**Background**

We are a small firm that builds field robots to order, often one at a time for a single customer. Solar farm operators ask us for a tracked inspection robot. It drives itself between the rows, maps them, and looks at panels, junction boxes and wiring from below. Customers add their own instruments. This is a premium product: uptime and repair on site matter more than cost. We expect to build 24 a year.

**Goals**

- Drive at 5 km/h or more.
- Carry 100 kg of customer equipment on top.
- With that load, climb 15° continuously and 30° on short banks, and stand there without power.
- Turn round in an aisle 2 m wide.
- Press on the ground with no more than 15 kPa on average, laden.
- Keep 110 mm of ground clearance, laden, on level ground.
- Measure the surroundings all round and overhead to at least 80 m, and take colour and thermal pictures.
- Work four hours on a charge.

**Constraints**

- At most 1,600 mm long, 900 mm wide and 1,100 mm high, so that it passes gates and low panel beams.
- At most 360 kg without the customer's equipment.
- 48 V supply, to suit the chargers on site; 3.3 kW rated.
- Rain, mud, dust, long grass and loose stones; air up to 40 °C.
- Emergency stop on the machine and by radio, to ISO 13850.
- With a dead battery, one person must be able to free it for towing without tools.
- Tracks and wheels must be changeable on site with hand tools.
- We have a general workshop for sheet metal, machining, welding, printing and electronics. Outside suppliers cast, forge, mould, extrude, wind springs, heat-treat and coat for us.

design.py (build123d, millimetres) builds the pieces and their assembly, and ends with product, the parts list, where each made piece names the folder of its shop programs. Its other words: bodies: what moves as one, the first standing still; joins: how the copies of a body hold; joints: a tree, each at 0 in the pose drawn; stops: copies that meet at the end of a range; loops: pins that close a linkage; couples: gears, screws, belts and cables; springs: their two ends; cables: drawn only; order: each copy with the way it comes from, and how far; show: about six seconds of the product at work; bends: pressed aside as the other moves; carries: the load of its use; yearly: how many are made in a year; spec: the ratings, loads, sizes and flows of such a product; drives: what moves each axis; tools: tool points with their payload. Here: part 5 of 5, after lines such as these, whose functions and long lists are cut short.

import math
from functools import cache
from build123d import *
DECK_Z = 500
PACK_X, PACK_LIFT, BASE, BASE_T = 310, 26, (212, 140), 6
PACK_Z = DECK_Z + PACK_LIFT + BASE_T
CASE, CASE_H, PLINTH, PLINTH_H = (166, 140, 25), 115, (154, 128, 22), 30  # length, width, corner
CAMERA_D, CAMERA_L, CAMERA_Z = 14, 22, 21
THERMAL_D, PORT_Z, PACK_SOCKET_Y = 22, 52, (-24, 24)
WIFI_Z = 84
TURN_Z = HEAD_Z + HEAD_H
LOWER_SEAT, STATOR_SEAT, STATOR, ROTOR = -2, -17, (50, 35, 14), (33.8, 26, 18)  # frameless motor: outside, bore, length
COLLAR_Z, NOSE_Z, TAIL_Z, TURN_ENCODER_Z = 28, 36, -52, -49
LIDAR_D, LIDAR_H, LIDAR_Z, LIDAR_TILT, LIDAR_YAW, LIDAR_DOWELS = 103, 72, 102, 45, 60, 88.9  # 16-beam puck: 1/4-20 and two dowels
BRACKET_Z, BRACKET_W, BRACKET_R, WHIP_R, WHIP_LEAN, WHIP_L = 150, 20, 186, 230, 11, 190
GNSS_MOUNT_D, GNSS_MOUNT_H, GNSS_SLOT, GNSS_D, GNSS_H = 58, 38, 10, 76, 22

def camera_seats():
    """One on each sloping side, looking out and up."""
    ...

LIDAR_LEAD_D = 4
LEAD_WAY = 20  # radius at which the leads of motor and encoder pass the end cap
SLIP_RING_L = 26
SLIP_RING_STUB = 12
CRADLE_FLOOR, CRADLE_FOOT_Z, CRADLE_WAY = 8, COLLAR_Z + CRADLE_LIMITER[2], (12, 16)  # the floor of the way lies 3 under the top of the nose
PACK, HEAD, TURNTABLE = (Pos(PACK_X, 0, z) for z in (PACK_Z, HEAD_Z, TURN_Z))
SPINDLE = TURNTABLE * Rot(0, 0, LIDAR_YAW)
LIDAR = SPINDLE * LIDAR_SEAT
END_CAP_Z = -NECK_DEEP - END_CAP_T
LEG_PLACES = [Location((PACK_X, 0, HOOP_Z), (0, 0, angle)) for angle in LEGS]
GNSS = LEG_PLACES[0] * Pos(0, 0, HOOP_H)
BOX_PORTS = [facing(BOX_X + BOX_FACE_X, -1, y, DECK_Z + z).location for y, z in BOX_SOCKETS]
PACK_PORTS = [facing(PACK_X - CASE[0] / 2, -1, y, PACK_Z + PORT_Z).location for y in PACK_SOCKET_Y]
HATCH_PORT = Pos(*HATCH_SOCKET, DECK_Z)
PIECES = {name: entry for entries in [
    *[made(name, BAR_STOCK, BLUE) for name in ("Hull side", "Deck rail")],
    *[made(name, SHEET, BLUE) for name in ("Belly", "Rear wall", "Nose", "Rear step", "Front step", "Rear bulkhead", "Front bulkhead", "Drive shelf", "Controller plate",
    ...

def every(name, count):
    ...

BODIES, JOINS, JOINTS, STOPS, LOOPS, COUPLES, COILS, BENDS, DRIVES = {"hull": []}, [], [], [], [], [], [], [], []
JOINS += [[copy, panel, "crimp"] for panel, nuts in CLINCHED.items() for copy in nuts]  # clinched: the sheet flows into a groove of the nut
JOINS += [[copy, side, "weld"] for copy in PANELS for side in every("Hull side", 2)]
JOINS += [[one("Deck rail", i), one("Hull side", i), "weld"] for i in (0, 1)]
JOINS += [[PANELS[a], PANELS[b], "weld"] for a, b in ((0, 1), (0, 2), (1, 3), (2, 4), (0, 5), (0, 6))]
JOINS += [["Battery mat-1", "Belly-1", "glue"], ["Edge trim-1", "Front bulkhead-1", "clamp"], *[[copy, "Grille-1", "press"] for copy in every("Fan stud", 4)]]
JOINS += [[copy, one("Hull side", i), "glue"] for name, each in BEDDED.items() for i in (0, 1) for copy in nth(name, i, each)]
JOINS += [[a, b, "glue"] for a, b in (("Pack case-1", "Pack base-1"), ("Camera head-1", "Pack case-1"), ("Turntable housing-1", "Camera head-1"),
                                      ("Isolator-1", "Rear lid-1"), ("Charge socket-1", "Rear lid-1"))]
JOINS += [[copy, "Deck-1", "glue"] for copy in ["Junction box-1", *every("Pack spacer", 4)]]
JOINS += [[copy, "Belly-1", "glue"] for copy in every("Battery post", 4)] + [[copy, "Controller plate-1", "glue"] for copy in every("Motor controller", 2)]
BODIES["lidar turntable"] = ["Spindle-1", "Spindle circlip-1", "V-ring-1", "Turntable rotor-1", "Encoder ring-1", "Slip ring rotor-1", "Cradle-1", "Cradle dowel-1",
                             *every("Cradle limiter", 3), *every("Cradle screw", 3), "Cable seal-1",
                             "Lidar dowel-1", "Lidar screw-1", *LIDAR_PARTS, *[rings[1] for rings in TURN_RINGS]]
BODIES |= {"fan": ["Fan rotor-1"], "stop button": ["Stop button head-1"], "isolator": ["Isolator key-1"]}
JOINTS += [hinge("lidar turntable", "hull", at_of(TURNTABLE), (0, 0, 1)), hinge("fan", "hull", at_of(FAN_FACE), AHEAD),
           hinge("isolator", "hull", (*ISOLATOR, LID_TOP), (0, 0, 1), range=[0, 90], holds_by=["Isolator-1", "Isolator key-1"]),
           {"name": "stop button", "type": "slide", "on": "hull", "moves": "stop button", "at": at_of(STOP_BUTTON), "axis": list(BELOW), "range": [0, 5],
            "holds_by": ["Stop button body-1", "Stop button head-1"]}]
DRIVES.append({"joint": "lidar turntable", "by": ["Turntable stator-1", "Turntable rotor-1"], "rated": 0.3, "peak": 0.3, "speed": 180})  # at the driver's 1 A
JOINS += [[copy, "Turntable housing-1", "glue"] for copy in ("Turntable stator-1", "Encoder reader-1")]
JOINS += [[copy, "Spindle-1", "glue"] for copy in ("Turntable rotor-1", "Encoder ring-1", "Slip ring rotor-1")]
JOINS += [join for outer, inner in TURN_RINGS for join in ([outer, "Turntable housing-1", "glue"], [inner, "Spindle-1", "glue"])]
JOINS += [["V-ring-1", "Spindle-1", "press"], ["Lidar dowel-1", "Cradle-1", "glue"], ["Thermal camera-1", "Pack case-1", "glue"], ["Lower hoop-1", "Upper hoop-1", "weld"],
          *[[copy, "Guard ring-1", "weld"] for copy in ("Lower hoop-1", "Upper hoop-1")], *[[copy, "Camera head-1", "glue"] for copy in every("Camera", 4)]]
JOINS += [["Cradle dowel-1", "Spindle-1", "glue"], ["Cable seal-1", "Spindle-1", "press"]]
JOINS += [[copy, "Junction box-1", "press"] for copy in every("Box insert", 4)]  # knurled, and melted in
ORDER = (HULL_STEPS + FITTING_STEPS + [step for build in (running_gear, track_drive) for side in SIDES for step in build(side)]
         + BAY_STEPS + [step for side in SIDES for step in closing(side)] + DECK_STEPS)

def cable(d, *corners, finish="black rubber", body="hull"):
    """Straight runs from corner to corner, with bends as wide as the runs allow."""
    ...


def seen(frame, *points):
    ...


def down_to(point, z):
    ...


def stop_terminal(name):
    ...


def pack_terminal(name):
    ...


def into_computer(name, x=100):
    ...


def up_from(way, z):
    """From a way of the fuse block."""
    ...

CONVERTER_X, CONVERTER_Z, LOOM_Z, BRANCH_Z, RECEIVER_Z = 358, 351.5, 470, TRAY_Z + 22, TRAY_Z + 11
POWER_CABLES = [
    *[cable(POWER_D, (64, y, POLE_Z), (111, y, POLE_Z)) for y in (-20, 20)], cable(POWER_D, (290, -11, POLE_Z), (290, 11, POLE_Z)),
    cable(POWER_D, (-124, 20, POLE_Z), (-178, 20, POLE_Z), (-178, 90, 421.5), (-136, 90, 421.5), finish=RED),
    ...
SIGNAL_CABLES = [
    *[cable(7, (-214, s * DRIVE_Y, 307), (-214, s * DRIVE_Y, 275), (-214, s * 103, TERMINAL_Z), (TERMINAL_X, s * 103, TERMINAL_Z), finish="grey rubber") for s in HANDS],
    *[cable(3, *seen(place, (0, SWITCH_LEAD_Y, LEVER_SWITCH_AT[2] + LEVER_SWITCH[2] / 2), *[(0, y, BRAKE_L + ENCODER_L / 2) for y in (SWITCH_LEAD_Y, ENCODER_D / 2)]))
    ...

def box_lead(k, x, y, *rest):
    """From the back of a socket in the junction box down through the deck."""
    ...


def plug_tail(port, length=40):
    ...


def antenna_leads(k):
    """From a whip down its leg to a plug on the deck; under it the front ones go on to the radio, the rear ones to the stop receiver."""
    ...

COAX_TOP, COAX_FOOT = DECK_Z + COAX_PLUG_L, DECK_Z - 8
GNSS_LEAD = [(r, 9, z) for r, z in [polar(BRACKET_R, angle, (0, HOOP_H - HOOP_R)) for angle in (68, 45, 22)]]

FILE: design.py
DECK_CABLES = [
    box_lead(0, 100, -9, (100, -9, 478), (120, -60, 478), *up_from(4, 478)[::-1]),
    box_lead(0, 82, -6, (82, -6, 470), *down_to(stop_terminal("turntable"), 462)),
    box_lead(1, 86, -9, (86, -9, 465), *into_computer("pack")),
    box_lead(2, 86, 9, (86, 9, 465), *into_computer("service")),
    box_lead(3, 100, 9, (100, 9, 465), *into_computer("thermal camera", 105)),
    cable(6, *plug_tail(BOX_PORTS[0], 28), (-5, -108, 545), (110, -104, 530), (150, -80, 560), *plug_tail(PACK_PORTS[0], 30)[::-1]),
    cable(6, *plug_tail(BOX_PORTS[1], 48), (-30, -118, 506), (146, -112, 506), (146, -50, 520), (146, -20, 560), *plug_tail(PACK_PORTS[1], 34)[::-1], finish="white rubber"),
    cable(6, *plug_tail(BOX_PORTS[2]), (-100, 50, DECK_Z + 3.5), (-240, 68, DECK_Z + 3.5), *seen(HATCH_PORT, (60, 0, 22), (30, 0, 22))),
    cable(6, *plug_tail(BOX_PORTS[3], 34), (-34, -60, 572), (20, -100, 562), (200, -88, 545), (400, -84, 540), (440, -50, 540), (PACK_X + 94, 0, 540),
          (PACK_X + 94, 0, PACK_Z + PORT_Z - 15)),
    *[lead for k in range(4) for lead in antenna_leads(k)],
    cable(3, *seen(GNSS, (34, 13, GNSS_MOUNT_H), (38, 13, 0)), *seen(LEG_PLACES[0], *GNSS_LEAD, (BRACKET_R - 20, 14, 180), (BRACKET_R - 20, 14, 90)),
          *down_to((PACK_X, 96, COAX_TOP), DECK_Z + 70)),
    cable(3, (PACK_X, 96, COAX_FOOT), (PACK_X, 96, LOOM_Z), (105, 100, LOOM_Z), *into_computer("GNSS", 105))]


def camera_lead(k):
    back, turn = seen(Pos(0, 0, CASE_H) * camera_seats()[k], (0, 0, -CAMERA_L), (0, 0, -CAMERA_L - 5))
    side, end = [((56, -18), (50, -18)), ((-22, 36), (-22, 27)), ((-50, -8), (-40, -8)), ((0, -52), (0, -43))][k]
    return cable(1.5, *seen(PACK, back, turn, (*turn[:2], 85), (*side, 50), (*side, 12), (*end, 12)))


TURN_HEIGHT, LIDAR_LEAD_Z = TURN_Z - PACK_Z, CRADLE_FOOT_Z + 13
PACK_CABLES = [
    *[camera_lead(k) for k in range(4)],
    cable(3, *seen(PACK, (-68, PACK_SOCKET_Y[0], PORT_Z), (-55, PACK_SOCKET_Y[0], PORT_Z), *down_to(pack_terminal("supply"), PORT_Z))),
    cable(3, *seen(PACK, (-68, PACK_SOCKET_Y[1], PORT_Z), (-55, 20, PORT_Z), (-55, 15, 12), (-40, 15, 12)), finish="blue rubber"),
    cable(1.5, *seen(PACK, (-71, 0, WIFI_Z), (-60, 0, WIFI_Z), (-60, 2, 16), (-40, 2, 16))),
    cable(1.5, *seen(PACK, (61, 0, PORT_Z), (55, 0, PORT_Z), (57, 0, 16), (50, 0, 16))),
    cable(2, *seen(PACK, (25, 43, 7), (42, 43, 7), (42, 27, 7))),
    cable(2, *seen(PACK, *down_to(pack_terminal("processor"), 48)[::-1], (58, -28, 48), (58, -28, 16), (50, -28, 16))),
    cable(3, *seen(PACK, (0, LEAD_WAY, TURN_HEIGHT + STATOR_SEAT - STATOR[2] - 4), (0, LEAD_WAY, 70), *down_to(pack_terminal("motor"), 50))),
    cable(3, *seen(PACK, (0, -LEAD_WAY, TURN_HEIGHT + TURN_ENCODER_Z), pack_terminal("encoder"))),
    cable(3, *seen(PACK, (0, 0, TURN_HEIGHT + END_CAP_Z - SLIP_RING_L), (0, 0, 52), *down_to(pack_terminal("lidar"), 52))),
    cable(2, *seen(PACK, (4, 4, TURN_HEIGHT + END_CAP_Z - SLIP_RING_L), (4, 4, 58), (57, 17, 58), (57, 17, 16), (50, 17, 16)), finish="blue rubber"),
    cable(LIDAR_LEAD_D, *seen(SPINDLE, (0, 0, END_CAP_Z + SLIP_RING_STUB), (0, 0, CRADLE_FOOT_Z), (0, 0, LIDAR_LEAD_Z), (0, -78, LIDAR_LEAD_Z)),
          *seen(LIDAR, (0, -78, 8), (0, -LIDAR_D / 2, 8)), body="lidar turntable")]

product = {
    "name": "Tracked solar farm inspection robot",
    "yearly": 24,
    "pieces": PIECES,
    "bodies": BODIES,
    "joins": JOINS,
    "joints": JOINTS,
    "stops": STOPS,
    "loops": LOOPS,
    "couples": COUPLES,
    "springs": COILS,
    "bends": BENDS,
    "drives": DRIVES,
    "tools": [{"on": "Deck-1", "at": [-100, 0, DECK_Z], "payload_kg": 100}],
    "carries": [{"on": every("Load bar", 2), "newtons": 1000}],
    # 48 V, 150 A: four batteries in series, main fuse, isolator, two contactors in series, both motor controllers; 25 mm2 red and black.
    #   22 ohm across the second contactor precharge the controllers (2.6 A at most), and it closes a second after the first.
    #   The charge socket branches off before the isolator, by a 30 A fuse and 4 mm2; the charger's 24 V pilot runs the fan for as long as it is plugged in.
    #   Each controller feeds its motor by 3 x 6 mm2 (orange, 35 A rated, 80 A for seconds) and reads Hall sensors, encoder and winding temperature by
    #   the grey cable. The computer commands both over CAN, inside the hull (purple). The deck cable to the hatch is only their service link.
    #   Their settings cap the motors' steady draw at 3.0 kW in all.
    # 24 V, 15 A: the converter, fed behind the isolator by a 15 A fuse and 2.5 mm2, and the fuse block: stop board with the stop receiver and the fan 7.5 A,
    #   computer 5 A, radio 2 A, sensor pack 3 A (through the junction box and the black deck cable).
    # Stop circuit: both contacts of the button and both of the receiver hold the two relays of the stop board. The two in series feed both contactor
    #   coils, the brakes' output and the turntable's driver. A stop cuts all three drives and sets the brakes; the computer stays on. The board starts
    #   only on an edge of the computer's reset, and only if the break contacts of both relays and both contactors are closed; it drops out when the
    #   computer's heartbeat ends. Each of the board's eleven plugs is coded and fits only its own socket.
    # Brakes, 1.25 A each: they lift only while the release contacts of both controllers are closed, which is while both hold torque. A halt, a trip or
    #   the loss of CAN sets them. For towing, a lever on each lifts it by hand, through the hatch. A pulled lever opens its switch, and with it
    #   the inhibit input of its controller, by two cores of the grey cable; that controller holds no torque and reports it, so the robot does not drive.
    # Each run is drawn alone; they are tied into looms on adhesive mounts, with a loop of slack under deck, hatch and lid
    "cables": POWER_CABLES + SIGNAL_CABLES + DECK_CABLES + PACK_CABLES,
    "order": ORDER,
    "show": [{"move": {"right track": 360, "left track": 360, "lidar turntable": 360}, "seconds": 3, "steady": True},
             {"move": {"right track": 540, "left track": 180, "lidar turntable": 720}, "seconds": 3, "steady": True}],
    "spec": {"size": [1400, 780, 945], "grams": 300000, "volts": 48, "watts": 3300},
}
